**Kick-off: 5-inch FPV racing quadcopter for hire**

A firm that runs race days wants a quadcopter, flown by live video, to hire out by the hour. Beginners crash these craft several times a day, and one technician repairs them at a folding table beside the track. We plan 600 a year at a works cost of €450 each, with video gear but without battery.

It must:
- fly on the firm's six-cell packs: 22.2 V nominal, 200 g, XT60 plug;
- carry 0.36 kg, which is that pack plus an action camera of up to 160 g;
- give, in bursts of a few seconds, thrust of at least six times its all-up weight with that payload;
- weigh no more than 520 g without payload;
- fit a 350 x 300 mm case tray with its propellers on;
- let the pilot's camera be set by hand anywhere from level to 45 degrees up, and hold it there;
- work outdoors in dry weather at 0 to 35 °C, landing in grass and dust.

A bent arm or a dead motor must be swapped at the track within 15 minutes, with hand tools and no soldering. Worn bearings must not scrap a motor. A broken frame must not leave splinters, because customers fetch their own wrecks.

The firm's spares and video gear set these interfaces:
- propellers on M5 shafts;
- motors on four M3 screws on a 16 mm circle;
- circuit boards on M3 screws in a 30.5 mm square;
- a video unit of 44 x 37.8 x 14.4 mm, which also carries the control link;
- a camera 20 mm wide with M2 threads in its sides;
- two antennas, 13 mm in diameter and 11 mm long.

Processes and suppliers are open.

The designer's answer:

**What each rotor has to lift**

At the limits the craft weighs 0.52 + 0.36 = 0.88 kg, or 8.6 N. Six times that is 52 N, so each rotor needs 13 N. I size the propeller for 14 N at 30,000 rpm, which I estimate takes 0.16 N m. On a full pack a rotor may reach 33,000 rpm and 17 N, and that is the frame's load case. Four rotors at 17 N push a 0.83 kg craft at 8.4 g, so the payload's supports are sized for 9 g, or 32 N.

**Four discs in a 300 mm tray**

The propellers turn at the height of the body, so they must pass beside it. A square layout with 180 mm between motors clears the body but sweeps 307 x 307 mm, too wide for the tray. A 140 mm square fits, but its blades would pass 6.5 mm from the centre line, through the electronics. I therefore take 180 mm across and 140 mm fore and aft. That sweeps 307 x 267 mm, leaves 13 mm between front and rear tips, and passes nearly 8 mm from the plates' edges.

**A frame that comes apart where it bends**

A one-piece frame has fewer screws, but one bent arm scraps it. I use four separate arms whose roots butt together at the centre, between a 3 mm main plate and a 2 mm brace. Two M3 screws hold each arm, driven from below into clinch nuts. The board screws sit flush in the main plate, so an arm slides out beneath them.

Carbon laminate would be lighter. It loses because it breaks into splinters and can't flow round a clinch nut. The arms, brace, top plate and camera side plates are 7075-T6. The main plate is 6061-T6, soft enough for the nuts.

To win weight back, the arms and the three horizontal plates are pocketed from below to a 0.8 mm skin. An arm keeps two rails, about 2.8 x 5 mm where the clamp ends. There 17 N x 76 mm on about 92 mm⁴ gives 43 MPa, and the motor rises about 0.4 mm. Pockets closed on one face make two hands of arm, so the firm stocks two spares; once they go right through, as the check below asks, one arm turned over fits any corner.

**Motors that open with one screw**

A reducer would add wear and weight, so each propeller sits directly on an outrunner. At 1,750 rpm a volt the winding gives 60 / (2π x 1,750) = 5.5 mN m an ampere. The propeller's 0.16 N m then takes 30 A, against a peak rating of 36 A and 0.2 N m. The pack and winding drop about 4.3 V at that current. The remaining 17.9 V is worth 31,000 rpm. Hot copper and the leads eat into that, but 13 N needs only 29,000.

A sealed bought motor would be thrown away with its bearings. Here one M2.5 screw, reached through the skid from below, frees the bell, and two 684 bearings sit in the base. The stator is bonded to the base, so those two are replaced together.

**Heat and current**

The speed controller lies below and the flight controller above, on silicone grommets. Nuts, spacers, boards and grommets stack to 22 mm, and 25 mm standoffs leave 3 mm under the top plate. The same standoff is the crossbar that spaces the camera's side plates.

At 4 x 36 A the switches alone lose 4 x 2 x 1.8 mΩ x 36² = 19 W. The board relies on the air of flight and bears full throttle for seconds only. The video unit takes 17.6 V at most, so the flight controller feeds it 9 V.

**Camera and antennas**

The camera hangs between two 2 mm side plates in soft TPU inserts. An M2 screw on each side squeezes the insert, and friction holds the tilt. A toothed joint would hold harder but only in steps. The lens meets the plates at 21 degrees down and 64 degrees up, outside the range asked for.

The antennas snap into a nylon mount on the two tail standoffs, pointing about 90 degrees apart.

**Leads that unplug**

Three 20 AWG leads run along each arm through a three-pole plug pair, taped down, so a motor changes without solder. The battery leads are 12 AWG. An eight-wire harness joins the boards, and a six-wire lead feeds the video unit. The camera's coaxial lead lies in a slack S, so that it can follow the tilt.

**Making 600 a year**

The €450 aim rules out a moulded body shell. A tool at an assumed €30,000 would put €50 on each craft in the first year. Flat plates are milled from sheet with no tooling. Standoffs, shafts, bell caps, flux rings and motor bases are turned, and the caps and bases are then milled.

The antenna mount has two slanted, hollow cups that would need a mould with several cores, so it is printed in PA12 powder. Propellers, skids, inserts and the battery pad need no moving cores and are moulded. Laminations number 80 a craft, 48,000 a year, which justifies a stamping die. Both circuit boards are made to our own layout. Magnets, bearings, screws, plugs, camera, video unit and antennas are bought.

**Building and mending it**

Each motor is built and its bell balanced first. The arm and then the motor go onto a nylon skid, whose keyed pilot lines up the four screw holes. The main plate gets its nuts, board screws and standoffs, then the arms and the brace. Boards, leads, video unit, camera cage and antennas follow, then the top plate, crossbar, pad and strap. Propellers go on last, after the directions of rotation are checked.

To change an arm, the technician cuts the tape, parts the plug, takes out two root screws and slides the arm out. Four more screws move the motor to the new one.

**Check against the brief**

The changes called for below, first of all to the action camera's mount and the pockets, are not yet in the model that follows, and all hold up its release.

- **Battery:** the supply and plug match. At 4 x 18 A the plug carries 72 A, and twice that in a burst, against a lasting rating of 60 A. Even 72 A empties the pack in about a minute, but it can leave the plug hot for the hand that pulls it. The flight controller gets the current over the harness, and is still to be programmed to ease all four rotors together so that the plug's rms current over a minute, bursts and pauses together, stays within 60 A. If the craft only hovers between bursts, that leaves 60² x 60 / 144² = 10 s of full throttle in a minute; at 40 A between them it leaves (60² - 40²) x 60 / (144² - 40²) = 6 s. Either is enough for the bursts asked for, at some cost in speed; the plug's heat in the burst is to be tested.
- **Payload of 0.36 kg:** the top plate bears it at 9 g with at most about 0.9 mm of sag and 60 MPa, against 500 MPa at yield. The action camera has no mount of its own, so that part is missed. The top plate must get one that holds 160 g at 9 g, or 14 N, in flight and doesn't shed it in a crash, which is to be tested; its place, mass and effect on balance have to be worked out.
- **Thrust:** 56 N on 8.1 N is 6.9 times; to be tested.
- **Mass:** I budgeted 420 g. The pieces as designed add up to about 467 g, mostly because of the aluminium. That leaves 53 g of the 520 g for what isn't counted yet: the action camera's mount, the leads and the boards' components; to be added up and weighed.
- **Tray:** met, 307 x 267 mm in 350 x 300 mm.
- **Camera tilt:** range met; grip in flight to be tested.
- **Weather and heat:** to be tested. The bearings are shielded, but the boards are open and must get a protective coating.
- **Repair:** no soldering, met; 15 minutes, to be tested.
- **Bearings:** met; with the motor off its arm and the bell off, a small bearing puller draws both out of the base.
- **Interfaces:** all sizes are as given, but a spare motor without a slot for the skid's key stands 0.8 mm off the arm. It needs a skid with a shorter pilot.
- **Splinters:** missed in part, as a torn skin can have a sharp edge. The pockets must go right through, leaving no skin, with ribs too stout to snap into spikes, which is to be tested by breaking some; their width, the craft's mass and the strength, sag and ringing of arms and plates have to be worked out again.
- **Cost:** not costed; parts, tools and labour have to be priced before release. Sheet plates, one standoff for seven places and the printed mount serve it.

Weak spots:
- An arm yields near 200 N, after taking about 0.45 J. That is the loaded craft dropped 55 mm onto one motor, so arms are consumables. A landing on one motor at 1 m/s brings nearly as much, so the redrawn arm must take more, and the firm must say how many it will replace.
- With 45 N/mm under about 45 g, an arm rings near 160 Hz. Hover, at roughly 10,300 rpm with the pack alone and 11,400 rpm with the full payload, is 170 to 190 Hz, which is close. The bells are balanced and the boards sit on grommets, but the redrawn arm must ring well clear of hover, and this needs a flight test.
- Motor plug pins carry 14.7 A rms lasting, against 15 A, and 29.4 A rms in a burst, against 30 A. With 2% in hand they must pass a heat test at 35 °C, or get a larger plug.
- Thrust reaches the lower bearing through an O-ring, whose give is to be tested.
- There is no fuse. Pulling the battery plug isolates the craft, but a short can burn the leads first, so a fuse that passes the bursts has to be found.

design.py (build123d, millimetres) builds the pieces and their assembly, and ends with product, the parts list, where each made piece names the folder of its shop programs. Its other words: bodies: what moves as one, the first standing still; joins: how the copies of a body hold; joints: a tree, each at 0 in the pose drawn; holds_by: the pair that keeps a setting, or hand, or load; flexible: thin and springy; stops: copies that meet at the end of a range; cables: drawn only; order: each copy with the way it comes from, and how far; show: about six seconds of the product at work; yearly: how many are made in a year; spec: the ratings, loads, sizes and flows of such a product; drives: what moves each axis; tools: tool points with their payload; balances: it walks, flies, swims or balances. Part 1 of 2:

FILE: design.py
"""Five-inch FPV quadcopter. The nose points to -y, the craft's left side to +x."""
import math

from build123d import *


# ---- layout
MOTOR_X, MOTOR_Y = 90, 70
ARM_ANGLE = math.degrees(math.atan2(MOTOR_Y, MOTOR_X))
ARM_REACH = math.hypot(MOTOR_X, MOTOR_Y)
CORNERS = {"front left": (1, -1), "rear left": (1, 1), "rear right": (-1, 1), "front right": (-1, -1)}
BLADE_ANGLES = (-41, 30, -79, 102)
SPOKE_ANGLES = (-45, 10, 14, -60)
SKID_H, ARM_T, MAIN_T, BRACE_T, TOP_T, SIDE_T = 5.5, 5, 3, 2, 2, 2
POST_L, POST_D, POST_TAP, POST_EDGE = 25, 5, 8, 0.3
Z_ARM = SKID_H
Z_BRACE = Z_ARM - BRACE_T
Z_MAIN = Z_ARM + ARM_T
Z_DECK = Z_MAIN + MAIN_T
Z_TOP = Z_DECK + POST_L
Z_ROOF = Z_TOP + TOP_T
M3, M3_CLEAR, M2, M2_CLEAR = 3, 3.2, 2, 2.2
STACK = 30.5  # the standard flight stack pattern
ROOT_PITCHES = (16, 46)  # inner and outer arm screws
CAGE_X, CAGE_FRONT, CAGE_REAR = 15, -79, -31
TAIL_X, TAIL_Y = 10.5, 79.5
CAGE_POSTS = [(s * CAGE_X, y) for y in (CAGE_FRONT, CAGE_REAR) for s in (1, -1)]
TAIL_POSTS = [(s * TAIL_X, TAIL_Y) for s in (1, -1)]
STACK_POSTS = [(a * STACK / 2, b * STACK / 2) for a, b in CORNERS.values()]
ROOT_SCREWS = [(a * pitch / 2, b * pitch / 2) for pitch in ROOT_PITCHES for a, b in CORNERS.values()]
MOUTH, SUNK_D = 0.3, 6.8  # the lead-in of the frame's holes and slots; the seat of an ISO 10642 M3 head
SKIN, POCKET_R, RIB_W, BOSS_R = 0.8, 1.7, 1.2, 3.4  # the pockets under arms and plates

# ---- arm
ARM_ROOT_W, ARM_NECK_W, ARM_ROOT_R, NECK_R = 18.5, 17.5, 2, 20
PAD_R, TIP_R, TIP_OUT, TIP_SKEW = 15.5, 6.5, 15.5, 22
FOOT_PCD, FOOT_ANGLE = 16, 45  # the standard 16 mm motor foot
PILOT_HOLE, KEY_W, KEY_AT = 9, 3.3, 4.5  # the skid's keyed pilot passes through the arm into the motor base
ARM_RIM, ARM_RAIL, TRUSS_FROM, TRUSS_TO, TRUSS_BAYS = 1.4, 3, -79, -19, 4  # the rim widens to a rail toward the root

# ---- plates: half outlines as (x, y, corner radius)
BODY_X, NOSE_Y, END_Y = 18.7, -83, 83.2
LOBE, WAIST = (34, 19, 8), (20, 0, 10)
MAIN_OUTLINE = [(BODY_X, NOSE_Y, 4), (BODY_X, -40, 30), (LOBE[0], -LOBE[1], LOBE[2]), WAIST, LOBE, (17.5, 40, 30), (15, END_Y, 4)]
BRACE_OUTLINE = [(0, -17, 10), (24, -28.5, 4), (LOBE[0], -LOBE[1], LOBE[2]), WAIST, LOBE, (24, 28.5, 4), (0, 17, 10)]
TOP_OUTLINE = [(10, -62, 4), (10, -75, 4), (11.5, NOSE_Y, 3.2), (BODY_X, NOSE_Y, 3.8), (18.3, 52, 60), (14, END_Y + 0.8, 3), (0, 82, 20)]
MAIN_WINDOWS = [(0, -46, 16, 22), (0, 50, 14, 24)]  # x, y, width, length
MAIN_RIM, TAIL_RAIL, BRACE_RIM, TOP_RIM, TOP_RAIL = 2.5, 4.5, 1.5, 2, 6.5
CENTRE_HOLE, WINDOW_R, PRESS_NUT_HOLE = 9, 4, 4.2
SIDE_X = POST_L / 2 + SIDE_T / 2  # the crossbar sets the side plates apart
SLOT_PLAY, DOG_BONE_R, SIDE_NIP = 0.1, 0.85, 0.04  # each shoulder of a side plate stands so far past the standoffs, so the top screws clamp it
TAB_Y, TAB_L, TAB_H = -56, 14, 2.8
RELIEF_R = 1.1  # cutter reliefs, so that the shoulders seat
SIDE_FRONT = -75
SIDE_REAR = [(-35, Z_DECK - SIDE_NIP, 0.5), (-38, 24, 14), (-46.5, 32.5, 9), (-47, Z_TOP + SIDE_NIP, 0.5)]
EAR_FRONT, EAR_REAR, EAR_R = -71.5, -57, 6
BAR_Y, BAR_Z = EAR_FRONT + EAR_R, 46.5
TAB_SLOT, EAR_SLOT = (TAB_Y, TAB_L), ((EAR_FRONT + EAR_REAR) / 2, EAR_REAR - EAR_FRONT)  # middle and length

# ---- camera and its inserts
CAMERA_Y, CAMERA_Z, CAMERA_TILT = -63.3, 25.7, 25
CAMERA_RANGE, CAMERA_FLOWN = (-21, 64), (0, 45)  # until the lens meets a plate; as it is flown
CAMERA_W, CAMERA_H, CAMERA_FACE, CAMERA_BACK, CAMERA_TAP = 20, 19, 5.5, 6, 4.5
CAMERA_COVER = (15, 12, 4)  # width, height, depth
LENS_D, LENS_NECK, LENS_PITCH, LENS_IN, LENS_OUT, LENS_RING, GLASS_D = 14, 12, 0.5, 1, 15.5, 3, 8  # the standard M12 lens mount
INSERT_D, LOBE_OUT, LOBE_R, LOBE_ROOT_R, LOBE_BLEND = 15, 9, 1.2, 2.6, 1.2
INSERT_GRIP, INSERT_SQUEEZE = 0.15, 0.3  # how much larger it is than its opening, a side, and than the gap beside the camera
INSERT_FLANGE, INSERT_FACE, INSERT_RIM, INSERT_LEAD = 22, 18.5, 0.7, 0.4
INSERT_BOSS, INSERT_RELIEF = 8, 0.6  # only a boss round the screw bears on the camera, and the cone behind it gives, so a finger can tilt it
INSERT_DEEP = POST_L / 2 - CAMERA_W / 2 + INSERT_SQUEEZE
RECESS_D, RECESS_FLOOR_D, RECESS_DEEP = 11.5, 7, 3.2

# ---- antenna mount
SLEEVE_D, MOUNT_GRIP = 8, 0.1
SLEEVE_BAND, SLEEVE_FREE = 3, 5.4  # only a band at the top is tight; the bore below it is printed free, so the mount goes on and off by hand
MOUNT_H, MOUNT_BACK, MOUNT_BAY = 14, (7, 90.5), (0, 75.5, -6.5)
CUP_D, CUP_L, CUP_NECK, CUP_TAPER, CUP_EDGE = 16.8, 13, 14.6, 2.5, 1
CUPS = [(89.7, 32.6, 43, 26), (88, 28.3, 135, 23)]  # root y, root z, lean from upright, length
CUP_BORE, CUP_RIB, NECK_WALL = 13.8, 4, 1.2
BARB, BARB_AT, ANTENNA_SUNK = 0.35, 2.25, 2  # how far a barb stands over the antenna's shoulder; how deep its tip and the antenna lie in the mouth
ANTENNA_D, ANTENNA_L, ANTENNA_STEM, COAX_BORE, COAX_WINDOW, COAX_WINDOW_R = 13, 11, (3.5, 5), 5.5, (11, 9, 10), 2

# ---- motor 2207, 12 teeth and 14 magnets
FOOT_W, FOOT_H, FOOT_BLEND, BASE_HUB_D = 5.4, 3.2, 3.6, 12.5
TUBE_D, TUBE_TOP, TUBE_WAIST, LEAD_IN = 10.5, 12.7, 7.8, 0.2
BEARING_D, BEARING_BORE, BEARING_W, BEARING_SPLIT = 9, 4, 4, (5.6, 6)  # 684
SEAT_D = BEARING_D - 0.01  # N7
Z_BEARINGS = (2, TUBE_TOP - BEARING_W)
Z_CORE, SHEET_T, SHEETS, TEETH, POLES = 5, 0.35, 20, 12, 14  # 0
CORE_H = SHEET_T * SHEETS
STATOR_D, STATOR_BORE, YOKE_D, TOOTH_W, SHOE_D, SLOT_MOUTH, SLOT_R = 22.5, 10.55, 13.2, 1.8, 21, 1.3, 0.25
PEGS, PEG_D, PEG_H, PEG_AT, PEG_PRESS, INDEX_D = 3, 0.8, 0.2, 6.1, 0.02, 0.8  # half-sheared pegs line the sheets up and hold them until the coat bonds the pack; a notch in the bore clocks it
COAT_T = 0.1  # epoxy on the pack's slots and ends
WIRE_D, COIL_IN, LAYERS = 0.55, 7, (6, 4)  # 0.5 mm wire over its enamel; ten turns a tooth in delta give 1750 rpm a volt and 55 milliohms
AIR_GAP, MAGNET_W, GLUE_LINE = 0.15, 3.6, 0.015
BELL_D, RING_BORE, RING_TOP = 28.4, 26, 13.2  # the ring's wall carries half a magnet's flux at under 1.7 T
FINGER_L, MAGNET_PLAY, PUTTY = 2, 0.06, (0.25, 1)  # the cap's fingers space the magnets, and with the spigot lap 3.2 into the ring
CAP_UNDER, CAP_RIM, CAP_CROWN, CAP_ROUND, CAP_INSIDE_D, CAP_HUB_D, Z_SEAT = 13.7, 14.8, 15.4, 1, 24.2, 13, 17.2
SPOKES, SPOKE_W, VENT_IN, VENT_OUT, VENT_R = 3, 4, 6.6, 11.9, 1.7
SERRATIONS, SERRATION_DEEP, FLUTE_AT = 12, 0.25, 7.6
SHAFT_D, SHAFT_PITCH, SHAFT_TOP, SHAFT_PRESS, THREAD_FROM = 5, 0.8, 30.5, 0.03, 22  # the standard M5 propeller shaft
COLLAR_D, COLLAR_H, SHOULDER_D = 5.6, 0.3, 7.5  # the collar rests on the inner ring; the shoulder takes the nut's pull, 140 MPa at 3 kN
SHAFT_HOLLOW, KEEPER, KEEPER_PITCH, KEEPER_TAP = (2.5, 7), 2.5, 0.45, 5.5
ORING_CORD, ORING_GAP, WASHER_D, WASHER_BORE, WASHER_T = 0.8, 0.62, 6, 2.7, 0.5
Z_SHAFT = Z_BEARINGS[0] - ORING_GAP

# ---- propeller, 5 x 3.5 inch: 14 N at 30,000 rpm, for 0.16 N m and 30 A
HUB_D, HUB_H, HUB_BORE, HUB_DRAFT, BLADES = 13.4, 6.2, 5.02, 0.7, 3  # the hub is solid, and reamed to a push fit on the shaft
BLADE_EDGE = 0.7
BLADE = [  # station, leading edge y and z, trailing edge y and z, thickness, camber
    (4, 3.6, 4.9, -3.0, 1.6, 2.2, 0.0),
    (10, 5.8, 5.6, -4.8, 0.5, 1.9, 0.3),
    (17, 7.2, 5.8, -5.4, -0.3, 1.7, 0.5),
    (25, 7.8, 5.4, -4.8, -0.4, 1.5, 0.6),
    (34, 7.6, 4.5, -3.8, -0.1, 1.4, 0.5),
    (44, 6.4, 3.2, -3.1, 0.1, 1.3, 0.4),
    (53, 4.7, 2.1, -3.1, 0.2, 1.2, 0.3),
    (60, 2.6, 1.3, -3.4, 0.1, 1.15, 0.1),
    (63.4, 0.0, 0.7, -3.7, 0.1, 1.15, 0.0),
]
NUT_FLANGE, NUT_AF, NUT_HEX_H, NUT_COLLAR, NUT_H = (11.8, 0.7, 1.5), 8, 4.6, 7.4, 6.3  # DIN 6926 M5

# ---- skid
SKID_D, SKID_DRAFT, SKID_FLOOR, SKID_WALL, SKID_NOTCH, SKID_EDGE, SKID_HOLE = 24, 8, 2, 2, 6.6, 0.6, 3.4
PILOT_PLAY, PILOT_BORE, PILOT_IN, PILOT_DRAFT = 0.15, 6.4, 0.8, 0.6

# ---- board stack
BOARD_T, BOARD_HOLE = 1.6, 4
PRESS_NUT = (6.3, 1.5, 0.9)  # body diameter, height, shank
SPACER_D, SPACER_L, STACK_NUT_H = 6, 4, 2.4
GROMMET_D, GROMMET_LIP = 6.5, 1.5
GROMMET_H = BOARD_T + 2 * GROMMET_LIP
Z_SPACERS = (Z_DECK + STACK_NUT_H, Z_DECK + STACK_NUT_H + SPACER_L + GROMMET_H)
Z_GROMMETS = tuple(z + SPACER_L for z in Z_SPACERS)
Z_ESC, Z_FC = (z + GROMMET_LIP for z in Z_GROMMETS)
ESC_LEFT, ESC_RIGHT, ESC_L, BOARD_R, FC_W = 18.5, -27, 43.5, 3.25, 37
BATTERY_PADS, BATTERY_HOLE = [(-21.8, -3.4), (-21.8, 3.4)], 3.2  # plus, minus
PHASE_PITCH, PHASE_Y, PHASE_HOLE = 3.85, 19.9, 1.6
ESC_SOCKET, FC_SOCKET, VIDEO_SOCKET, USB_Y = (14.9, 0), (0, -14.9), (0, 14.9), 6.5
CAN_D, CAN_H, CAN_AT, CAN_PITCH, CAN_WIRE, CAN_HOLE = 10, 16, (-29.8, 0), 5, 0.6, 0.8
CAN_LIFT, CAN_HOLE_X, CAN_BEND = 2, -25.6, 0.8  # the capacitor stands on bent leads in a soft bed on the lower board's edge

# ---- video unit, plugs, pad and strap
UNIT_W, UNIT_L, UNIT_H, UNIT_Y, UNIT_R, FOAM_T = 37.8, 44, 14.4, 50, 4, 2
Z_UNIT = Z_DECK + FOAM_T
UNIT_FRONT, UNIT_REAR = UNIT_Y - UNIT_L / 2, UNIT_Y + UNIT_L / 2
GH_AT, COAX_AT, MMCX_AT = (-10, 11.2), (0, 3), (3, 11.5)  # its sockets: across and up
GH_PITCH, GH_PLUG, COAX_PLUG, MMCX_PLUG, SOCKET_DEEP, SOCKET_PLAY = 1.25, (8.6, 3, 1.8), (7, 2.6, 2.5), (2.4, 3.5, 4.5), 3, 0.1  # width, height, grip; nose, body, grip
TAPE_T, TAPE_W, UNIT_TAPE_Y, UNIT_TAPE_FOOT = 0.3, 19, 48, (20.2, 16.9)
MR30_W, MR30_H, MR30_L, MR30_PITCH, MR30_AT, ARM_TAPE_AT = 11.5, 5.5, 12, 3.5, -46.5, -48
XT60_W, XT60_H, XT60_L, XT60_COVER, XT60_PITCH, XT60_MOUTH, XT60_SHANK = 15.8, 8.2, 16, 5.5, 7.2, 8, 4.4
XT60_AT, XT60_LEAN, XT60_HEADING = (-20.8, 9.9, 63.9), 42, -22
GRIP_W, GRIP_L, GRIP_T, GRIP_Y, GRIP_R, GRIP_EDGE = 32, 67, 4, 20.5, 4, 2.5
STRAP_W, STRAP_T, STRAP_Y, BUCKLE_WIRE, BUCKLE_SPAN, BUCKLE_X, BUCKLE_DROP = 20, 1.2, 31.5, 1.8, 5.6, 22, 20
BUCKLE_Z = Z_TOP - STRAP_T - BUCKLE_WIRE / 2

# ---- leads
LEAD_D, LEAD_PITCH, LEAD_OUT, LEAD_Z = 1.8, 1.9, 9.2, 2.2  # 20 AWG
BATTERY_LEAD_D, SIGNAL_D = 4.4, 0.9  # 12 and 28 AWG
SH_PITCH, SH_H, SH_OUT, SH_MOUTH = 1, 2.8, 1.6, 3.2  # JST-SH plugs; only the grip that stands out of the socket is drawn
HARNESS_R, HARNESS_TWIST = 1.3, 85
VIDEO_BEND, VIDEO_LOOP_Y = 3.2, 36  # the six-wire lead lies in a slack loop over the air unit
COAX_WAY = [((-10, -37, 18), 90), ((-1, -28, 17), 0), ((8, -19, 17), 90), ((0, 2, 16), 90)]  # centre and heading: the camera's lead lies in a slack S, so it tilts from stop to stop
HARNESS_WAY = [((23.5, -6.5, 26.2), -100), ((22, -12.5, 26.2), -100), ((20.6, -18.3, 27), -115), ((16.8, -22.6, 28.4), -155), ((11, -24.2, 29), -175)]  # centre and heading

UP = (Align.CENTER, Align.CENTER, Align.MIN)
DOWN = (Align.CENTER, Align.CENTER, Align.MAX)


def polar(r, angle):
    return Vector(r * math.cos(math.radians(angle)), r * math.sin(math.radians(angle)))


def rounded(corners):
    """A polygon with its own radius at each corner."""
    with BuildSketch(mode=Mode.PRIVATE) as shape:
        with BuildLine():
            Polyline([c[:2] for c in corners], close=True)
        make_face()
        for x, y, r in corners:
            if r:
                fillet(shape.vertices().sort_by_distance((x, y, 0))[0], r)
    return shape.sketch


def both_sides(half):
    return half + [(-x, y, r) for x, y, r in reversed(half) if x]


def tangent(a, b):
    """The ends of the straight run from circle a to circle b; each is (x, y, r), r negative where the run turns clockwise."""
    span = Vector(b[0] - a[0], b[1] - a[1])
    side = polar(1, math.degrees(math.atan2(span.Y, span.X) - math.asin((b[2] - a[2]) / span.length)) - 90)
    return Vector(a[:2]) + side * a[2], Vector(b[:2]) + side * b[2]


def belt(*circles):
    """The outline that a belt takes round the circles, anticlockwise."""
    with BuildSketch(mode=Mode.PRIVATE) as shape:
        with BuildLine():
            runs = [Line(*tangent(a, b)) for a, b in zip(circles, circles[1:] + circles[:1])]
            for a, b in zip(runs, runs[1:] + runs[:1]):
                TangentArc(a @ 1, b @ 0, tangent=a % 1)
        make_face()
    return shape.sketch


def turned(points):
    """The half section (r, z) of a round piece."""
    with BuildSketch(Plane.XZ, mode=Mode.PRIVATE) as section:
        add(rounded([(*p, 0)[:3] for p in points]))
    return section.sketch


def on_arm(x, y):
    """A point of the rear left quarter, measured from that motor along and across its arm."""
    return Vector(x, y).rotate(Axis.Z, -ARM_ANGLE) - Vector(ARM_REACH, 0)


FEET = [polar(FOOT_PCD / 2, FOOT_ANGLE + 90 * k) for k in range(4)]
ARM_HOLES = [on_arm(pitch / 2, pitch / 2) for pitch in ROOT_PITCHES]


# ======================================================================== frame
def rib(a, b, width):
    """What a pocket cutter's centre keeps out of, to leave a rib from a to b."""
    a, b = Vector(a), Vector(b)
    with BuildSketch(mode=Mode.PRIVATE) as shape:
        SlotCenterPoint((a + b) / 2, b, width + 2 * POCKET_R)
    return shape.sketch


def collar(hole, width):
    """Likewise, to leave a collar round a hole at the origin."""
    with BuildSketch(mode=Mode.PRIVATE) as shape:
        Circle(hole / 2 + width + POCKET_R)
    return shape.sketch


def pockets(plan, rim, ribs, holes):
    """What is milled from under a plate: all but its rim, its ribs and a boss round each hole."""
    with BuildSketch(mode=Mode.PRIVATE) as reach:
        add(plan)
        offset(amount=-rim - POCKET_R)
        add(ribs, mode=Mode.SUBTRACT)
        with Locations(*holes):
            Circle(BOSS_R + POCKET_R, mode=Mode.SUBTRACT)
    with BuildSketch(mode=Mode.PRIVATE) as milled:
        for room in reach.faces():
            if room.area > POCKET_R:
                offset(room, amount=POCKET_R, mode=Mode.ADD)
    return milled.sketch


def lead_ins(places, d, z, mouth=MOUTH):
    """The chamfers of holes in a plate's underside (z = 0) or top."""
    with BuildPart(mode=Mode.PRIVATE) as cones:
        with Locations(*[Location((*tuple(p)[:2], z), (180 * bool(z), 0, 0)) for p in places]):
            Cone(d / 2 + mouth, d / 2 - 0.1, mouth + 0.1, align=UP)
    return cones.part


def cage_slots(y, length, thick, z):
    """Two close slots for the side plates, with dog-bone corners, and a lead-in at the face z."""
    long, wide = length + SLOT_PLAY, SIDE_T + SLOT_PLAY
    with BuildPart(mode=Mode.PRIVATE) as slots:
        with BuildSketch():
            with Locations((SIDE_X, y), (-SIDE_X, y)):
                Rectangle(wide, long)
                with GridLocations(wide, long - 2 * DOG_BONE_R, 2, 2):
                    Circle(DOG_BONE_R)
        extrude(amount=thick)
        for depth in (0, 2 * MOUTH):
            with BuildSketch(Plane.XY.offset(abs(z - depth))):
                with Locations((SIDE_X, y)):
                    SlotCenterToCenter(long - 2 * wide, wide + 2 * (MOUTH - depth), rotation=90)
        mirror(loft(ruled=True), Plane.YZ)
    return slots.part


def arm_plan():
    """The four roots butt together under the main plate, so none can slew"""
    half, apex, tip = ARM_ROOT_W / 2, on_arm(0, 0), polar(TIP_OUT, TIP_SKEW)
    heel, toe = on_arm(half / math.sin(math.radians(ARM_ANGLE)), 0), on_arm(0, half / math.cos(math.radians(ARM_ANGLE)))
    with BuildSketch(mode=Mode.PRIVATE) as plan:
        add(rounded([(apex.X, apex.Y, ARM_ROOT_R), (heel.X, heel.Y, ARM_ROOT_R), (0, -ARM_NECK_W / 2, 0), (0, ARM_NECK_W / 2, 0), (toe.X, toe.Y, ARM_ROOT_R)]))
        add(belt((0, 0, PAD_R), (tip.X, tip.Y, TIP_R)))
        fillet(plan.vertices().filter_by_position(Axis.X, -PAD_R + 1, -PAD_R + 5), NECK_R)
    return plan.sketch


def arm_pockets():
    """Two tapered rails with a zigzag of ribs between them, and a cross under the motor's feet."""
    edge, bay = ARM_ROOT_W / 2, (TRUSS_TO - TRUSS_FROM) / TRUSS_BAYS
    knots = [(TRUSS_FROM + k * bay, (-1) ** k * (edge - ARM_RIM)) for k in range(TRUSS_BAYS + 1)]
    ribs = [rib(a, b, RIB_W) for a, b in zip(knots, [*knots[1:], FEET[2]])]
    for s in (1, -1):
        ribs += [rib((TRUSS_FROM, s * edge), end, 2 * ARM_RAIL) for end in ((-ARM_REACH, s * (edge + 1)), (TRUSS_TO, s * (edge + 1)))]
    ribs += [rib(hole, (hole.X, -edge), RIB_W) for hole in ARM_HOLES] + [rib((0, 0), (KEY_AT, 0), KEY_W + 2 * RIB_W), collar(PILOT_HOLE, RIB_W)]
    ribs += [rib(foot * 2, foot * -2, ARM_RIM) for foot in FEET[:2]]
    return pockets(arm_plan(), ARM_RIM, ribs, FEET + ARM_HOLES)


def make_arm():
    with BuildPart() as arm:
        extrude(arm_plan(), amount=ARM_T, dir=(0, 0, 1))
        extrude(arm_pockets(), amount=ARM_T - SKIN, dir=(0, 0, 1), mode=Mode.SUBTRACT)
        with Locations(*FEET, *ARM_HOLES):
            Hole(M3_CLEAR / 2)
        with BuildSketch():
            Circle(PILOT_HOLE / 2)
            SlotCenterPoint((KEY_AT / 2, 0), (KEY_AT, 0), KEY_W)
        extrude(amount=ARM_T, mode=Mode.SUBTRACT)
        add([lead_ins(FEET + ARM_HOLES, M3_CLEAR, 0), lead_ins([(0, 0)], PILOT_HOLE, 0)], mode=Mode.SUBTRACT)
    return arm.part


def make_opposite_arm():
    with BuildPart() as arm:
        add(mirror(make_arm(), Plane.XZ, mode=Mode.PRIVATE))
    return arm.part


def main_pockets():
    """Solid bands lie over the arms and round the cage's slots, and two rails carry the tail."""
    ribs = [rib(corner, [-v for v in corner], 2 * BOSS_R) for corner in ROOT_SCREWS[4:6]]
    ribs += [collar(CENTRE_HOLE, MAIN_RIM), rib((-LOBE[0], CAGE_REAR), (LOBE[0], CAGE_REAR), MAIN_RIM)]
    for s in (1, -1):
        ribs += [rib((s * CAGE_X, TAB_Y - TAB_L / 2), (s * CAGE_X, TAB_Y + TAB_L / 2), 2 * TAIL_RAIL)]
        ribs += [rib((s * MAIN_OUTLINE[-2][0], ROOT_PITCHES[1] / 2), (s * (MAIN_OUTLINE[-1][0] + 1), END_Y), 2 * TAIL_RAIL)]
    return pockets(rounded(both_sides(MAIN_OUTLINE)), MAIN_RIM, ribs, CAGE_POSTS + TAIL_POSTS + STACK_POSTS + ROOT_SCREWS)


def brace_pockets():
    ribs = [rib(corner, [-v for v in corner], BOSS_R) for corner in ROOT_SCREWS[4:6]] + [collar(CENTRE_HOLE, BRACE_RIM)]
    return pockets(rounded(both_sides(BRACE_OUTLINE)), BRACE_RIM, ribs, ROOT_SCREWS)


def top_pockets():
    """Two rails carry the battery from the cage's rear posts to the tail: 0.36 kg at 9 g bend them 0.2 to 0.9 mm, as the ends hold or not."""
    ribs = [rib((-BODY_X, NOSE_Y), (BODY_X, NOSE_Y), 2 * (EAR_REAR - NOSE_Y + TOP_RIM)), rib(*CAGE_POSTS[2:], TOP_RIM), rib((-BODY_X, STRAP_Y), (BODY_X, STRAP_Y), TOP_RIM)]
    ribs += [rib((s * BODY_X, CAGE_REAR), (s * BODY_X, TAIL_Y), 2 * TOP_RAIL) for s in (1, -1)]
    return pockets(rounded(both_sides(TOP_OUTLINE)), TOP_RIM, ribs, CAGE_POSTS + TAIL_POSTS)


def make_main_plate():
    with BuildPart() as plate:
        with BuildSketch():
            add(rounded(both_sides(MAIN_OUTLINE)))
            for x, y, w, length in MAIN_WINDOWS:
                with Locations((x, y)):
                    RectangleRounded(w, length, WINDOW_R, mode=Mode.SUBTRACT)
        extrude(amount=MAIN_T)
        extrude(main_pockets(), amount=MAIN_T - SKIN, dir=(0, 0, 1), mode=Mode.SUBTRACT)
        with Locations(*CAGE_POSTS, *TAIL_POSTS, *STACK_POSTS):
            Hole(M3_CLEAR / 2)
        with Locations(*ROOT_SCREWS):
            Hole(PRESS_NUT_HOLE / 2)
        Hole(CENTRE_HOLE / 2)
        add(cage_slots(*TAB_SLOT, MAIN_T, MAIN_T), mode=Mode.SUBTRACT)
        add(lead_ins(CAGE_POSTS + TAIL_POSTS, M3_CLEAR, 0), mode=Mode.SUBTRACT)
        add(lead_ins(STACK_POSTS, M3_CLEAR, 0, (SUNK_D - M3_CLEAR) / 2), mode=Mode.SUBTRACT)  # the stack's screws lie flush, so an arm slides out beneath them
    return plate.part


def make_brace_plate():
    with BuildPart() as plate:
        with BuildSketch():
            add(rounded(both_sides(BRACE_OUTLINE)))
        extrude(amount=BRACE_T)
        extrude(brace_pockets(), amount=BRACE_T - SKIN, dir=(0, 0, 1), mode=Mode.SUBTRACT)
        with Locations(*ROOT_SCREWS):
            Hole(M3_CLEAR / 2)
        Hole(CENTRE_HOLE / 2)
        add(lead_ins(ROOT_SCREWS, M3_CLEAR, 0), mode=Mode.SUBTRACT)
    return plate.part


def make_top_plate():
    with BuildPart() as plate:
        with BuildSketch():
            add(rounded(both_sides(TOP_OUTLINE)))
        extrude(amount=TOP_T)
        extrude(top_pockets(), amount=TOP_T - SKIN, dir=(0, 0, 1), mode=Mode.SUBTRACT)
        with Locations(*CAGE_POSTS, *TAIL_POSTS):
            Hole(M3_CLEAR / 2)
        add(cage_slots(*EAR_SLOT, TOP_T, 0), mode=Mode.SUBTRACT)
        add(lead_ins(CAGE_POSTS + TAIL_POSTS, M3_CLEAR, TOP_T), mode=Mode.SUBTRACT)
    return plate.part


def lobed(grow):
    """The three-lobed outline that keys an insert in its side plate."""
    with BuildSketch(mode=Mode.PRIVATE) as shape:
        Circle(INSERT_D / 2 + grow)
        with PolarLocations(0, 3, 90):
            add(belt((INSERT_D / 2 - LOBE_ROOT_R, 0, LOBE_ROOT_R + grow - 0.2), (LOBE_OUT, 0, LOBE_R + grow)))
        fillet([v for v in shape.vertices() if abs(Vector(v).length - INSERT_D / 2 - grow) < 1e-4 and abs(v.Y) > 1e-4], LOBE_BLEND - grow)
    return shape.sketch


def make_side_plate():
    """Drawn flat: its x runs along the craft's y, its y is the height."""
    tab_front, tab_rear, low, high = TAB_Y - TAB_L / 2, TAB_Y + TAB_L / 2, Z_DECK - SIDE_NIP, Z_TOP + SIDE_NIP
    slope, _ = tangent((BAR_Y, BAR_Z, -EAR_R), (EAR_REAR, Z_ROOF, 0))
    with BuildPart() as plate:
        with BuildSketch():
            add(rounded([(SIDE_FRONT, low, 0.5), *SIDE_REAR, (SIDE_FRONT, high, 0.5)]))
            add(rounded([(tab_front, low, 0), (tab_front, Z_DECK - TAB_H, 0.5), (tab_rear, Z_DECK - TAB_H, 0.5), (tab_rear, low, 0)]))
            Polygon((EAR_FRONT, high), (EAR_REAR, high), (EAR_REAR, Z_ROOF), (slope.X, slope.Y), (EAR_FRONT, BAR_Z), align=None)
            with Locations((BAR_Y, BAR_Z)):
                Circle(EAR_R)
            with Locations((tab_front - RELIEF_R, low), (tab_rear + RELIEF_R, low), (EAR_FRONT - RELIEF_R, high), (EAR_REAR + RELIEF_R, high)):
                Circle(RELIEF_R, mode=Mode.SUBTRACT)
            with Locations((CAMERA_Y, CAMERA_Z)):
                add(lobed(0), mode=Mode.SUBTRACT)
        extrude(amount=SIDE_T)
        with Locations((BAR_Y, BAR_Z)):
            Hole(M3_CLEAR / 2)
    return plate.part


def make_standoff():
    with BuildPart() as post:
        Cylinder(POST_D / 2, POST_L, align=UP)
        chamfer(post.edges().filter_by(GeomType.CIRCLE), POST_EDGE)
        with Locations((0, 0, 0), (0, 0, POST_L - POST_TAP)):
            Cylinder(M3 / 2, POST_TAP, align=UP, mode=Mode.SUBTRACT)
        Hole((M3 - 0.5) / 2)  # the tap drill goes right through
    return post.part


def make_camera_insert():
    """The face of its boss, which bears on the camera, lies on z = 0."""
    top, boss = INSERT_DEEP + SIDE_T, INSERT_BOSS / 2
    with BuildPart() as insert:
        revolve(turned([(0, 0), (boss, 0), (boss + INSERT_RELIEF, INSERT_RELIEF), (INSERT_FACE / 2, INSERT_RELIEF),
                        (INSERT_FLANGE / 2, INSERT_DEEP - INSERT_RIM), (INSERT_FLANGE / 2, INSERT_DEEP), (0, INSERT_DEEP)]), Axis.Z)
        with BuildSketch(Plane.XY.offset(INSERT_DEEP)):
            add(lobed(INSERT_GRIP))
        extrude(amount=SIDE_T)
        chamfer(insert.edges().group_by(Axis.Z)[-1], INSERT_LEAD)
        with Locations((0, 0, top)):
            Cone(RECESS_FLOOR_D / 2, RECESS_D / 2, RECESS_DEEP, align=DOWN, mode=Mode.SUBTRACT)
        Hole(M2_CLEAR / 2)
    return insert.part


def cup_plane(y, z, lean, along=0):
    way = Vector(0, math.sin(math.radians(lean)), math.cos(math.radians(lean)))
    return Plane(Vector(0, y, z) + way * along, x_dir=(1, 0, 0), z_dir=way)


def cup_hollow(length):
    """A seat with two barbed ribs, over a thin-walled neck that gives in a crash. The cup springs oval to let the antenna in or out."""
    seat, neck, floor = CUP_BORE / 2, CUP_NECK / 2 - NECK_WALL, length - ANTENNA_L - ANTENNA_SUNK
    grip, tip, catch = (ANTENNA_D - MOUNT_GRIP) / 2, ANTENNA_D / 2 - BARB, length - BARB_AT
    with BuildPart(mode=Mode.PRIVATE) as hollow:
        with BuildSketch(Plane.XY.offset(floor)):
            Circle(seat)
            Rectangle(CUP_D, CUP_RIB, mode=Mode.SUBTRACT)
        extrude(amount=length - floor)
        revolve(turned([(0, -1), (COAX_BORE / 2, -1), (COAX_BORE / 2, NECK_WALL), (neck, NECK_WALL), (neck, floor), (grip, floor),
                        (grip, catch - (grip - tip)), (tip, catch), (tip, catch + BARB), (seat, length), (0, length)]), Axis.Z)
    return hollow.part


def make_antenna_mount():
    """In the craft's coordinates."""
    r, (back_x, back_y), bore, free = SLEEVE_D / 2, MOUNT_BACK, POST_D - MOUNT_GRIP, SLEEVE_FREE / 2
    with BuildPart() as mount:
        with BuildSketch(Plane.XY.offset(Z_TOP)):
            add(belt((TAIL_X, TAIL_Y, r), (back_x, back_y, r), (-back_x, back_y, r), (-TAIL_X, TAIL_Y, r), MOUNT_BAY))
        extrude(amount=-MOUNT_H)
        with Locations(*[(x, y, Z_DECK) for x, y in TAIL_POSTS]):
            Cylinder(r, POST_L - MOUNT_H, align=UP)
        for y, z, lean, length in CUPS:
            with BuildPart(mode=Mode.PRIVATE) as cup:
                revolve(turned([(0, 0), (CUP_NECK / 2, 0), (CUP_NECK / 2, length - CUP_L - CUP_TAPER), (CUP_D / 2, length - CUP_L), (CUP_D / 2, length, CUP_EDGE), (0, length)]), Axis.Z)
            add(cup_plane(y, z, lean) * cup.part)
        add([cup_plane(y, z, lean) * cup_hollow(length) for y, z, lean, length in CUPS], mode=Mode.SUBTRACT)
        with BuildSketch(Plane.XZ.offset(-TAIL_Y)):
            with Locations((0, Z_TOP - MOUNT_H / 2)):
                RectangleRounded(*COAX_WINDOW[:2], COAX_WINDOW_R)
        extrude(amount=-COAX_WINDOW[2], mode=Mode.SUBTRACT)
        with BuildPart(mode=Mode.PRIVATE) as room:  # the window ends in a half round that opens both necks into one room
            Cylinder(COAX_WINDOW[0] / 2, COAX_WINDOW[1])
            fillet(room.edges().filter_by(GeomType.CIRCLE), COAX_WINDOW_R)
        add(Location((0, TAIL_Y + COAX_WINDOW[2], Z_TOP - MOUNT_H / 2)) * room.part, mode=Mode.SUBTRACT)
        with Locations(*[(x, y, Z_TOP) for x, y in TAIL_POSTS]):
            Hole(bore / 2, POST_L)
        with Locations(*[(x, y, Z_TOP - SLEEVE_BAND) for x, y in TAIL_POSTS]):
            Cylinder(free, POST_L - SLEEVE_BAND, align=DOWN, mode=Mode.SUBTRACT)
            Cone(free, free - MOUTH, MOUTH, align=UP, mode=Mode.SUBTRACT)
        add(Location((0, 0, Z_DECK)) * lead_ins(TAIL_POSTS, SLEEVE_FREE, 0), mode=Mode.SUBTRACT)
    return mount.part


def make_skid():
    """Its face to the arm lies on z = 0; the rim hangs below, open at the four screw heads, and the pilot stands above."""
    lean, rim, pilot = math.tan(math.radians(SKID_DRAFT)), SKID_H - SKID_FLOOR, ARM_T + PILOT_IN
    outer, inner = SKID_D / 2 - lean * SKID_H, SKID_D / 2 - lean * SKID_H - SKID_WALL
    with BuildPart(mode=Mode.PRIVATE) as notch:
        with BuildSketch(Plane.XY.offset(-SKID_FLOOR)):
            Rectangle(SKID_NOTCH + 4, SKID_NOTCH)
        extrude(amount=-rim, taper=-3)
        fillet(notch.edges().group_by(Axis.Z)[-1].filter_by(Axis.X), SKID_FLOOR / 4)
    with BuildPart() as skid:
        revolve(turned([(0, 0), (0, -SKID_FLOOR), (inner - 0.2, -SKID_FLOOR, SKID_EDGE), (inner, -SKID_H, SKID_EDGE), (outer, -SKID_H, SKID_EDGE), (SKID_D / 2, 0)]), Axis.Z)
        with PolarLocations(FOOT_PCD / 2 + 2, 4, FOOT_ANGLE):
            add(notch.part, mode=Mode.SUBTRACT)
        with Locations(*FEET):
            Hole(SKID_HOLE / 2)
        with BuildSketch():
            Circle((PILOT_HOLE - PILOT_PLAY) / 2)
            SlotCenterPoint((KEY_AT / 2, 0), (KEY_AT, 0), KEY_W - PILOT_PLAY)
        extrude(amount=pilot, taper=PILOT_DRAFT)
        chamfer(skid.edges().group_by(Axis.Z)[-1], MOUTH)
        with Locations((0, 0, -SKID_FLOOR)):
            Cone(PILOT_BORE / 2 + 0.1, PILOT_BORE / 2, SKID_FLOOR + pilot, align=UP, mode=Mode.SUBTRACT)
    return skid.part


def make_battery_pad():
    with BuildPart() as pad:
        with BuildSketch():
            RectangleRounded(GRIP_W, GRIP_L, GRIP_R)
        extrude(amount=GRIP_T)
        fillet(pad.edges().group_by(Axis.Z)[-1], GRIP_EDGE)
    return pad.part


# ======================================================================== motor and propeller
def base_plan():
    """Four feet, with a bay after each."""
    bays = [polar(BASE_HUB_D / 2 + 0.3 + FOOT_BLEND, FOOT_ANGLE + 45 + 90 * k) for k in range(4)]
    return belt(*(circle for foot, bay in zip(FEET, bays) for circle in ((foot.X, foot.Y, FOOT_W / 2), (bay.X, bay.Y, -FOOT_BLEND))))


def make_motor_base():
    seat, c = SEAT_D / 2, LEAD_IN
    with BuildPart() as base:
        extrude(base_plan(), amount=FOOT_H, dir=(0, 0, 1))
        revolve(turned([(0, FOOT_H), (BASE_HUB_D / 2, FOOT_H), (BASE_HUB_D / 2, Z_CORE), (TUBE_D / 2, Z_CORE), (TUBE_D / 2, TUBE_TOP - c), (TUBE_D / 2 - c, TUBE_TOP), (0, TUBE_TOP)]), Axis.Z)
        low, high = Z_BEARINGS[0] + BEARING_W, Z_BEARINGS[1]
        revolve(turned([(0, 0), (seat + c, 0), (seat, c), (seat, low), (TUBE_WAIST / 2, low), (TUBE_WAIST / 2, high), (seat, high), (seat, TUBE_TOP - c), (seat + c, TUBE_TOP), (0, TUBE_TOP)]), Axis.Z, mode=Mode.SUBTRACT)
        with Locations(*FEET):
            Hole(M3 / 2)
        with Locations((FOOT_PCD / 2, 0)):
            Box(FOOT_PCD, KEY_W, PILOT_IN + c, align=UP, mode=Mode.SUBTRACT)  # for the key of the skid's pilot
    return base.part


def stator_slot(coat):
    """The slot between two teeth, on the x axis, running out past the rim."""
    with BuildSketch(mode=Mode.PRIVATE) as slot:
        Circle(SHOE_D / 2 - coat)
        Circle(YOKE_D / 2 + coat, mode=Mode.SUBTRACT)
        apex = Vector((TOOTH_W / 2 + coat) / math.sin(math.pi / TEETH), 0)
        Polygon(apex, apex + polar(STATOR_D, -180 / TEETH), apex + polar(STATOR_D, 180 / TEETH), align=None, mode=Mode.INTERSECT)
        fillet(slot.vertices(), SLOT_R - coat)
        with Locations((STATOR_D / 2, 0)):
            Rectangle(STATOR_D - SHOE_D + 0.6, SLOT_MOUTH - 2 * coat)
    return slot.sketch


def stator_plan(outside, bore, coat=0):
    with BuildSketch(mode=Mode.PRIVATE) as plan:
        Circle(outside / 2)
        with PolarLocations(0, TEETH, 180 / TEETH):
            add(stator_slot(coat), mode=Mode.SUBTRACT)
        Circle(bore / 2, mode=Mode.SUBTRACT)
    return plan.sketch


def make_lamination():
    with BuildPart() as sheet:
        extrude(stator_plan(STATOR_D, STATOR_BORE), amount=SHEET_T, dir=(0, 0, 1))
        with Locations((-STATOR_BORE / 2, 0)):
            Hole(INDEX_D / 2)
        with PolarLocations(PEG_AT, PEGS):
            Cylinder((PEG_D + PEG_PRESS) / 2, SHEET_T + PEG_H, align=UP)
            Cylinder(PEG_D / 2, PEG_H, align=UP, mode=Mode.SUBTRACT)
    return sheet.part


def make_stator_coat():
    """Epoxy, fused onto the pack before it is wound; the bore and the pole faces are masked."""
    with BuildPart() as coat:
        with BuildSketch(Plane.XY.offset(Z_CORE - COAT_T)):
            add(stator_plan(STATOR_D - COAT_T, YOKE_D - COAT_T, COAT_T))
        extrude(amount=CORE_H + 2 * COAT_T)
        with BuildSketch(Plane.XY.offset(Z_CORE)):
            add(stator_plan(STATOR_D, STATOR_BORE))
        extrude(amount=CORE_H, mode=Mode.SUBTRACT)
    return coat.part


def make_winding():
    """Twelve single-tooth coils of ten turns in two layers, their links and the three lead ends."""
    flank, middle = TOOTH_W / 2 + COAT_T, Z_CORE + CORE_H / 2
    first = [(COIL_IN + k * WIRE_D, flank + WIRE_D / 2) for k in range(LAYERS[0])]
    second = [(x - WIRE_D / 2, y + WIRE_D * math.sin(math.radians(60))) for x, y in first[-LAYERS[1]:]]
    with BuildPart(mode=Mode.PRIVATE) as coil:
        with BuildLine(Plane.YZ.offset(COIL_IN)) as turn:
            y, z = flank + WIRE_D / 2, CORE_H / 2 + COAT_T + WIRE_D / 2
            FilletPolyline((y, middle - z), (y, middle + z), (-y, middle + z), (-y, middle - z), radius=COAT_T + WIRE_D / 2, close=True)
        with BuildSketch(Plane.XY.offset(middle)):
            with Locations(*first, *second):
                RegularPolygon(WIRE_D / 2 + 0.01, 6, major_radius=False, rotation=30)  # the close-packed turns are drawn as one honeycomb
            Polygon((first[0][0], 0), (first[-1][0], 0), first[-1], second[-1], second[0], first[-LAYERS[1] - 1], first[0], align=None)
            Rectangle(STATOR_D, 2 * flank, mode=Mode.SUBTRACT)
        sweep(path=turn.wire())
    with BuildPart() as winding:
        with PolarLocations(0, TEETH):
            add(coil.part)
        with BuildSketch(Plane.XY.offset(Z_CORE - 1.4)):
            Circle(LEAD_OUT + 0.4)
            Circle(LEAD_OUT - 0.6, mode=Mode.SUBTRACT)
        extrude(amount=0.7)
        with Locations(*[(-math.sqrt(LEAD_OUT**2 - (k * LEAD_PITCH) ** 2), k * LEAD_PITCH, LEAD_Z - 0.5) for k in (-1, 0, 1)]):
            Cylinder(0.35, Z_CORE - LEAD_Z - 0.7, align=UP)
    return winding.part


def make_magnet():
    with BuildPart() as magnet:
        with BuildSketch(Plane.XY.offset(Z_CORE)):
            Circle(RING_BORE / 2 - GLUE_LINE)
            Circle(STATOR_D / 2 + AIR_GAP, mode=Mode.SUBTRACT)
            Rectangle(RING_BORE, MAGNET_W, align=(Align.MIN, Align.CENTER), mode=Mode.INTERSECT)
        extrude(amount=CORE_H)
    return magnet.part


def make_putty():
    """Each finished bell is spun and dabbed inside its rim until it meets grade G2.5; the dabs are drawn as an even band"""
    with BuildPart() as putty:
        with Locations((0, 0, Z_CORE + CORE_H + LEAD_IN)):
            Cylinder(CAP_INSIDE_D / 2, PUTTY[1], align=UP)
            Hole(CAP_INSIDE_D / 2 - PUTTY[0])
    return putty.part


def make_flux_ring():
    inner, outer, c = RING_BORE / 2, BELL_D / 2, LEAD_IN
    with BuildPart() as ring:
        revolve(turned([(inner, Z_CORE), (outer - c, Z_CORE), (outer, Z_CORE + c), (outer, RING_TOP), (inner + c, RING_TOP), (inner, RING_TOP - c)]), Axis.Z)
    return ring.part


def cap_vents():
    with BuildSketch(mode=Mode.PRIVATE) as vents:
        Circle(VENT_OUT)
        Circle(VENT_IN, mode=Mode.SUBTRACT)
        with PolarLocations(VENT_OUT, SPOKES):
            Rectangle(2 * VENT_OUT - VENT_IN, SPOKE_W, mode=Mode.SUBTRACT)
        fillet(vents.vertices(), VENT_R)
        with Locations(*[polar(FLUTE_AT, 360 / SERRATIONS * k) for k in range(SERRATIONS) if k % (SERRATIONS // SPOKES)]):
            Circle(VENT_R)  # the hub's flutes
    return vents.sketch


def make_bell_cap():
    """The ring is bonded on its spigot and fingers; the magnets, bonded in the ring, drive the fingers."""
    bore, spigot, rim, hub, inside, low, c = SHAFT_D / 2, RING_BORE / 2 - GLUE_LINE, BELL_D / 2, CAP_HUB_D / 2, CAP_INSIDE_D / 2, Z_CORE + CORE_H - FINGER_L, LEAD_IN
    with BuildPart(mode=Mode.PRIVATE) as groove:
        with BuildSketch(Plane.YZ):
            with Locations((0, Z_SEAT)):
                RegularPolygon(SERRATION_DEEP, 4)
        extrude(amount=hub + 1)
    with BuildPart() as cap:
        revolve(turned([(bore, Z_SEAT), (bore, CAP_UNDER + c), (bore + c, CAP_UNDER), (inside, CAP_UNDER), (inside, low), (spigot - MOUTH, low), (spigot, low + MOUTH), (spigot, RING_TOP),
                        (rim, RING_TOP), (rim, CAP_RIM, CAP_ROUND), (inside, CAP_RIM), (hub, CAP_CROWN), (hub, Z_SEAT)]), Axis.Z)
        extrude(cap_vents(), amount=Z_SEAT, dir=(0, 0, 1), mode=Mode.SUBTRACT)
        with PolarLocations(0, SERRATIONS):
            add(groove.part, mode=Mode.SUBTRACT)
        with Locations((0, 0, low)), PolarLocations(spigot, POLES):
            Box(MAGNET_W, MAGNET_W + MAGNET_PLAY, FINGER_L, align=UP, mode=Mode.SUBTRACT)
    return cap.part

def make_motor_shaft():
    journal, step, seat, r, c = BEARING_BORE / 2, COLLAR_D / 2, (SHAFT_D + SHAFT_PRESS) / 2, SHAFT_D / 2, LEAD_IN
    with BuildPart() as shaft:
        revolve(turned([(0, Z_SHAFT), (journal - c, Z_SHAFT), (journal, Z_SHAFT + c), (journal, TUBE_TOP), (step, TUBE_TOP), (step, TUBE_TOP + COLLAR_H), (SHOULDER_D / 2, TUBE_TOP + COLLAR_H),
                        (SHOULDER_D / 2, CAP_UNDER), (seat, CAP_UNDER), (seat, Z_SEAT - 0.5), (r, Z_SEAT), (r, SHAFT_TOP - 0.5), (r - 0.5, SHAFT_TOP), (0, SHAFT_TOP)]), Axis.Z)
        with Locations((0, 0, Z_SHAFT)):
            Cylinder(KEEPER / 2, KEEPER_TAP, align=UP, mode=Mode.SUBTRACT)
            Cylinder((KEEPER - KEEPER_PITCH) / 2, KEEPER_TAP + 1.5, align=UP, mode=Mode.SUBTRACT)
        with Locations((0, 0, SHAFT_TOP)):
            Hole(SHAFT_HOLLOW[0] / 2, SHAFT_HOLLOW[1])
    return shaft.part


def camber_line(row, hand, lift=0):
    """Points of one blade section from its leading to its trailing edge: the upper face (lift 1), the lower (-1) or the middle (0)."""
    x, lead_y, lead_z, trail_y, trail_z, thick, camber = row
    stretch = math.hypot(lead_y - trail_y, lead_z - trail_z) / (lead_y - trail_y)
    points = []
    for f, full in ((0, 0), (0.12, 0.7), (0.35, 1), (0.7, 0.75), (1, 0)):
        half = stretch * (BLADE_EDGE + (thick - BLADE_EDGE) * full) / 2
        points.append(Vector(x, hand * (lead_y + f * (trail_y - lead_y)), lead_z + f * (trail_z - lead_z) + 4 * camber * f * (1 - f) + lift * half))
    return points


def blade(hand):
    sections = []
    for row in BLADE:
        upper, lower = camber_line(row, hand, 1), camber_line(row, hand, -1)[::-1]
        sections.append(Wire([Edge.make_spline(upper), Edge.make_line(upper[-1], lower[0]), Edge.make_spline(lower), Edge.make_line(lower[-1], upper[0])]))
    return Solid.make_loft(sections)


def propeller(hand):
    lean = HUB_H * math.tan(math.radians(HUB_DRAFT))
    with BuildPart() as prop:
        Cone(HUB_D / 2, HUB_D / 2 - lean, HUB_H, align=UP)
        with PolarLocations(0, BLADES):
            add(blade(hand))
        Hole(HUB_BORE / 2)
        add(lead_ins([(0, 0)], HUB_BORE, 0), mode=Mode.SUBTRACT)
    return prop.part


def make_propeller_ccw():
    return propeller(1)


def make_propeller_cw():
    return propeller(-1)


# ======================================================================== boards
PHASE_PADS = [(a * (k + 0.5) * PHASE_PITCH, b * PHASE_Y) for a, b in CORNERS.values() for k in range(3)]
CAN_HOLES = [(CAN_HOLE_X, s * CAN_PITCH / 2) for s in (-1, 1)]


def make_speed_controller():
    with BuildPart() as board:
        with BuildSketch():
            with Locations(((ESC_LEFT + ESC_RIGHT) / 2, 0)):
                RectangleRounded(ESC_LEFT - ESC_RIGHT, ESC_L, BOARD_R)
        extrude(amount=BOARD_T)
        with Locations(*STACK_POSTS):
            Hole(BOARD_HOLE / 2)
        with Locations(*CAN_HOLES):
            Hole(CAN_HOLE / 2)
        with Locations(*BATTERY_PADS):
            Hole(BATTERY_HOLE / 2)
        with Locations(*PHASE_PADS):
            Hole(PHASE_HOLE / 2)
    return board.part


def make_flight_controller():
    with BuildPart() as board:
        with BuildSketch():
            RectangleRounded(FC_W, FC_W, BOARD_R)
        extrude(amount=BOARD_T)
        with Locations(*STACK_POSTS):
            Hole(BOARD_HOLE / 2)
    return board.part


# ======================================================================== bought parts
def make_button_screw(d, length):
    head, high, key = {3: (5.7, 1.65, 2), 2.5: (4.7, 1.4, 1.5)}[d]  # ISO 7380
    with BuildPart() as screw:
        with BuildSketch(Plane.XZ):
            with BuildLine():
                Polyline((0.45 * d, high), (0, high), (0, -length), (0.38 * d, -length), (d / 2, 0.12 * d - length), (d / 2, 0), (head / 2, 0), (head / 2, 0.15 * high))
                RadiusArc((head / 2, 0.15 * high), (0.45 * d, high), -d)
            make_face()
        revolve(axis=Axis.Z)
        with BuildSketch(Plane.XY.offset(high)):
            RegularPolygon(key / 2, 6, major_radius=False)
        extrude(amount=-0.65 * high, mode=Mode.SUBTRACT)
    return screw.part


def make_cap_screw(d, length):
    head, key = {3: (5.5, 2.5), 2: (3.8, 1.5)}[d]  # ISO 4762
    with BuildPart() as screw:
        revolve(turned([(0, -length), (0.38 * d, -length), (d / 2, 0.12 * d - length), (d / 2, 0), (head / 2, 0), (head / 2, 0.9 * d), (head / 2 - 0.1 * d, d), (0, d)]), Axis.Z)
        with BuildSketch(Plane.XY.offset(d)):
            RegularPolygon(key / 2, 6, major_radius=False)
        extrude(amount=-0.55 * d, mode=Mode.SUBTRACT)
    return screw.part


def make_sunk_screw(length):
    head, key = 2.24 * M3, 2  # ISO 10642 M3
    with BuildPart() as screw:
        revolve(turned([(0, -length), (0.38 * M3, -length), (M3 / 2, 0.12 * M3 - length), (M3 / 2, (M3 - head) / 2), (head / 2, 0), (0, 0)]), Axis.Z)
        with BuildSketch():
            RegularPolygon(key / 2, 6, major_radius=False)
        extrude(amount=-1.1, mode=Mode.SUBTRACT)
    return screw.part


def make_stack_nut():
    with BuildPart() as nut:  # ISO 4032 M3
        with BuildSketch():
            RegularPolygon(5.5 / 2, 6, major_radius=False)
        extrude(amount=STACK_NUT_H)
        revolve(turned([(M3 / 2, 0), (2.75, 0), (3.3, 0.45), (3.3, STACK_NUT_H - 0.45), (2.75, STACK_NUT_H), (M3 / 2, STACK_NUT_H)]), Axis.Z, mode=Mode.INTERSECT)
    return nut.part


def make_press_nut():
    with BuildPart() as nut:
        Cylinder(PRESS_NUT[0] / 2, PRESS_NUT[1], align=UP)
        Cylinder(PRESS_NUT_HOLE / 2, PRESS_NUT[2], align=DOWN)
        Hole(M3 / 2)
    return nut.part


def make_propeller_nut():
    d, rim, cone = NUT_FLANGE
    with BuildPart() as nut:
        with BuildSketch():
            RegularPolygon(NUT_AF / 2, 6, major_radius=False)
        extrude(amount=NUT_HEX_H)
        revolve(turned([(0, 0), (d / 2, 0), (d / 2, rim), (NUT_COLLAR / 2, cone + 0.3), (NUT_COLLAR / 2, NUT_H, 0.8), (0, NUT_H)]), Axis.Z)
        Hole(SHAFT_D / 2)
    return nut.part


def make_sleeve(outside, bore, length):
    with BuildPart() as sleeve:
        Cylinder(outside / 2, length, align=UP)
        Hole(bore / 2)
    return sleeve.part


def make_o_ring():
    with BuildPart() as ring:
        Torus((BEARING_BORE + ORING_CORD) / 2, ORING_CORD / 2)
    return ring.part


def make_grommet():
    r, waist = GROMMET_D / 2, BOARD_HOLE / 2
    with BuildPart() as grommet:
        revolve(turned([(M3 / 2 + 0.05, 0), (r, 0, 0.5), (r, GROMMET_LIP), (waist, GROMMET_LIP), (waist, GROMMET_LIP + BOARD_T), (r, GROMMET_LIP + BOARD_T), (r, GROMMET_H, 0.5), (M3 / 2 + 0.05, GROMMET_H)]), Axis.Z)
    return grommet.part


def make_camera():
    """Its pivot is the x axis, and it looks along -y."""
    with BuildPart() as camera:
        with BuildSketch(Plane.XZ.offset(-CAMERA_BACK)):
            RectangleRounded(CAMERA_W, CAMERA_H, 2)
        extrude(amount=CAMERA_BACK + CAMERA_FACE)
        chamfer(camera.edges().group_by(Axis.Y)[0], 0.8)
        with BuildSketch(Plane.XZ.offset(-CAMERA_BACK)):
            RectangleRounded(*CAMERA_COVER[:2], 2)
        extrude(amount=-CAMERA_COVER[2])
        for s in (1, -1):
            with Locations(Plane((s * CAMERA_W / 2, 0, 0), z_dir=(s, 0, 0))):
                Hole(M2 / 2, CAMERA_TAP)
        with Locations(Plane.XZ.offset(CAMERA_FACE)):
            Hole(LENS_NECK / 2, CAMERA_FACE - LENS_IN + 0.8)
    return camera.part


def make_lens():
    r, step = LENS_D / 2, LENS_OUT - LENS_RING
    with BuildPart() as lens:
        revolve(turned([(0, LENS_IN), (LENS_NECK / 2, LENS_IN), (LENS_NECK / 2, step), (r, step), (r, LENS_OUT, 0.6), (GLASS_D / 2 + 0.4, LENS_OUT), (GLASS_D / 2, LENS_OUT - 1), (GLASS_D / 4, LENS_OUT - 0.3, 6), (0, LENS_OUT - 0.3)]), Axis.Z)
    return lens.part


def keyed(width, height, play=0):
    """The section of a flat plug, with a rib along its top that lets it in one way only."""
    with BuildSketch(mode=Mode.PRIVATE) as section:
        Rectangle(width + 2 * play, height + 2 * play)
        with Locations((0, height / 2)):
            Rectangle(width / 3 + 2 * play, 1 + 2 * play)
    return section.sketch


def make_flat_plug(width, height, grip):
    """Its nose points to +y, and enters the socket at y = 0."""
    with BuildPart() as plug:
        with BuildSketch(Plane.XZ):
            add(keyed(width, height))
        extrude(amount=-SOCKET_DEEP)
        chamfer(plug.edges().group_by(Axis.Y)[-1].filter_by(Axis.Z).group_by(SortBy.LENGTH)[-1], MOUTH)
        Box(width + 1, grip, height + 1, align=(Align.CENTER, Align.MAX, Align.CENTER))
    return plug.part


def make_mmcx_plug():
    nose, body, grip = MMCX_PLUG
    with BuildPart() as plug:
        revolve(turned([(0, -SOCKET_DEEP), (nose / 2, -SOCKET_DEEP, MOUTH), (nose / 2, 0), (body / 2, 0), (body / 2, grip / 2), (nose / 2, grip / 2), (nose / 2, grip), (0, grip)]), Axis.Z)
    return plug.part


def make_air_unit():
    with BuildPart() as unit:
        with BuildSketch():
            RectangleRounded(UNIT_W, UNIT_L, UNIT_R)
        extrude(amount=UNIT_H)
        chamfer(unit.edges().group_by(Axis.Z)[-1] + unit.edges().group_by(Axis.Z)[0], 0.6)
        with Locations(*[(s * 10, -UNIT_L / 2, 2.7 + 3 * k) for s, count in ((1, 4), (-1, 2)) for k in range(count)]):  # cooling ribs in front
            Box(9, 3, 1.5, mode=Mode.SUBTRACT)
        with Locations(*[(s * UNIT_W / 2, -9, 2.4 + 2.4 * k) for k in range(5) for s in (1, -1)]):  # at the sides
            Box(2, 13, 1.2, mode=Mode.SUBTRACT)
        with Locations((0, 0, UNIT_H)):  # and across the top
            with GridLocations(1, 3, 1, 13):
                Box(UNIT_W - 8, 1, 0.8, mode=Mode.SUBTRACT)
        with BuildSketch(Plane.YZ.offset(UNIT_W / 2)):
            with Locations((11.8, 8.6)):
                SlotOverall(10.6, 4.8)  # the recess round the USB-C socket
            with Locations((11.8, 12.3)):
                Rectangle(12, 0.3)  # the seam of the case's lid
        extrude(amount=-0.5, mode=Mode.SUBTRACT)
        with BuildSketch(Plane.YZ.offset(UNIT_W / 2)):
            with Locations((11.8, 8.6)):
                SlotOverall(8.4, 2.6)  # USB-C, with its tongue
                Rectangle(6.6, 0.7, mode=Mode.SUBTRACT)
            with Locations((12.2, 4)):
                Rectangle(11.5, 1)  # microSD
        extrude(amount=-5, mode=Mode.SUBTRACT)
        with BuildSketch(Plane.XZ.offset(UNIT_L / 2)):
            for place, (width, height, _) in ((GH_AT, GH_PLUG), (COAX_AT, COAX_PLUG)):
                with Locations(place):
                    add(keyed(width, height, SOCKET_PLAY / 2))
        extrude(amount=-SOCKET_DEEP - MOUTH, mode=Mode.SUBTRACT)
        with Locations(*[Plane((s * MMCX_AT[0], UNIT_L / 2, MMCX_AT[1]), z_dir=(0, 1, 0)) for s in (1, -1)]):
            Hole(MMCX_PLUG[0] / 2, SOCKET_DEEP + MOUTH)
    return unit.part


def make_foam_tape():
    with BuildPart() as foam:
        Box(30, UNIT_L - 6, FOAM_T, align=UP)
    return foam.part


def tape(front, rear):
    """Tape wound round a section (across, up, radius) that changes from its front to its rear edge."""
    with BuildPart() as wrap:
        for thickness, mode in ((TAPE_T, Mode.ADD), (0, Mode.SUBTRACT)):
            for corners, y in ((front, TAPE_W / 2), (rear, -TAPE_W / 2)):
                (x0, z0, r0), (x1, z1, r1), (x2, z2, r2) = corners
                with BuildSketch(Plane.XZ.offset(y)):
                    add(rounded(both_sides([(x0 + thickness, z0 - thickness, r0), (x1 + thickness, z1, r1), (x2 + thickness, z2 + thickness, r2 + thickness)])))
            loft(ruled=True, mode=mode)
    return wrap.part


def make_unit_tape():
    return tape(*([(half, Z_MAIN, 0), (max(half, UNIT_W / 2) + 0.05, Z_UNIT, 0), (UNIT_W / 2, Z_UNIT + UNIT_H, 0.6)] for half in UNIT_TAPE_FOOT))


def make_arm_tape():
    half = (ARM_ROOT_W + ARM_NECK_W) / 4 + 0.05
    section = [(half, -ARM_T, 0), (half, 0, 0), (MR30_W / 2 + 0.3, MR30_H, 1)]
    return tape(section, section)


def make_mr30(nose):
    """One half of a three-pole plug; the mating face is x = 0, and the plug's keyed nose enters the socket."""
    with BuildPart() as plug:
        with BuildSketch(Plane.YZ):
            with Locations((0, MR30_H / 2)):
                RectangleRounded(MR30_W, MR30_H, 1.5)
        extrude(amount=MR30_L if nose else -MR30_L)
        with BuildSketch(Plane.YZ):
            add(rounded([(-4.8, 0.9, 0), (4.8, 0.9, 1.5), (4.8, MR30_H - 0.9, 1.5), (-4.8, MR30_H - 0.9, 0)]))
        extrude(amount=-5, mode=Mode.ADD if nose else Mode.SUBTRACT)
    return plug.part


def make_sh_plug(poles):
    with BuildPart() as plug:
        Box(SH_OUT, (poles + 1) * SH_PITCH, SH_H, align=(Align.MIN, Align.CENTER, Align.MIN))
        with Locations((SH_OUT - 0.4, 0, 0.6)):
            Box(0.8, (poles + 3) * SH_PITCH, SH_H - 1.2, align=UP)  # finger lugs
    return plug.part


def xt60_section(shrink):
    w, h = XT60_W / 2 - shrink, XT60_H / 2 - shrink
    return rounded([(-h, -w, 0.4), (h, -w, 0.4), (h, w - 2.6, 0.4), (h - 2.4, w, 0.4), (2.4 - h, w, 0.4), (-h, w - 2.6, 0.4)])
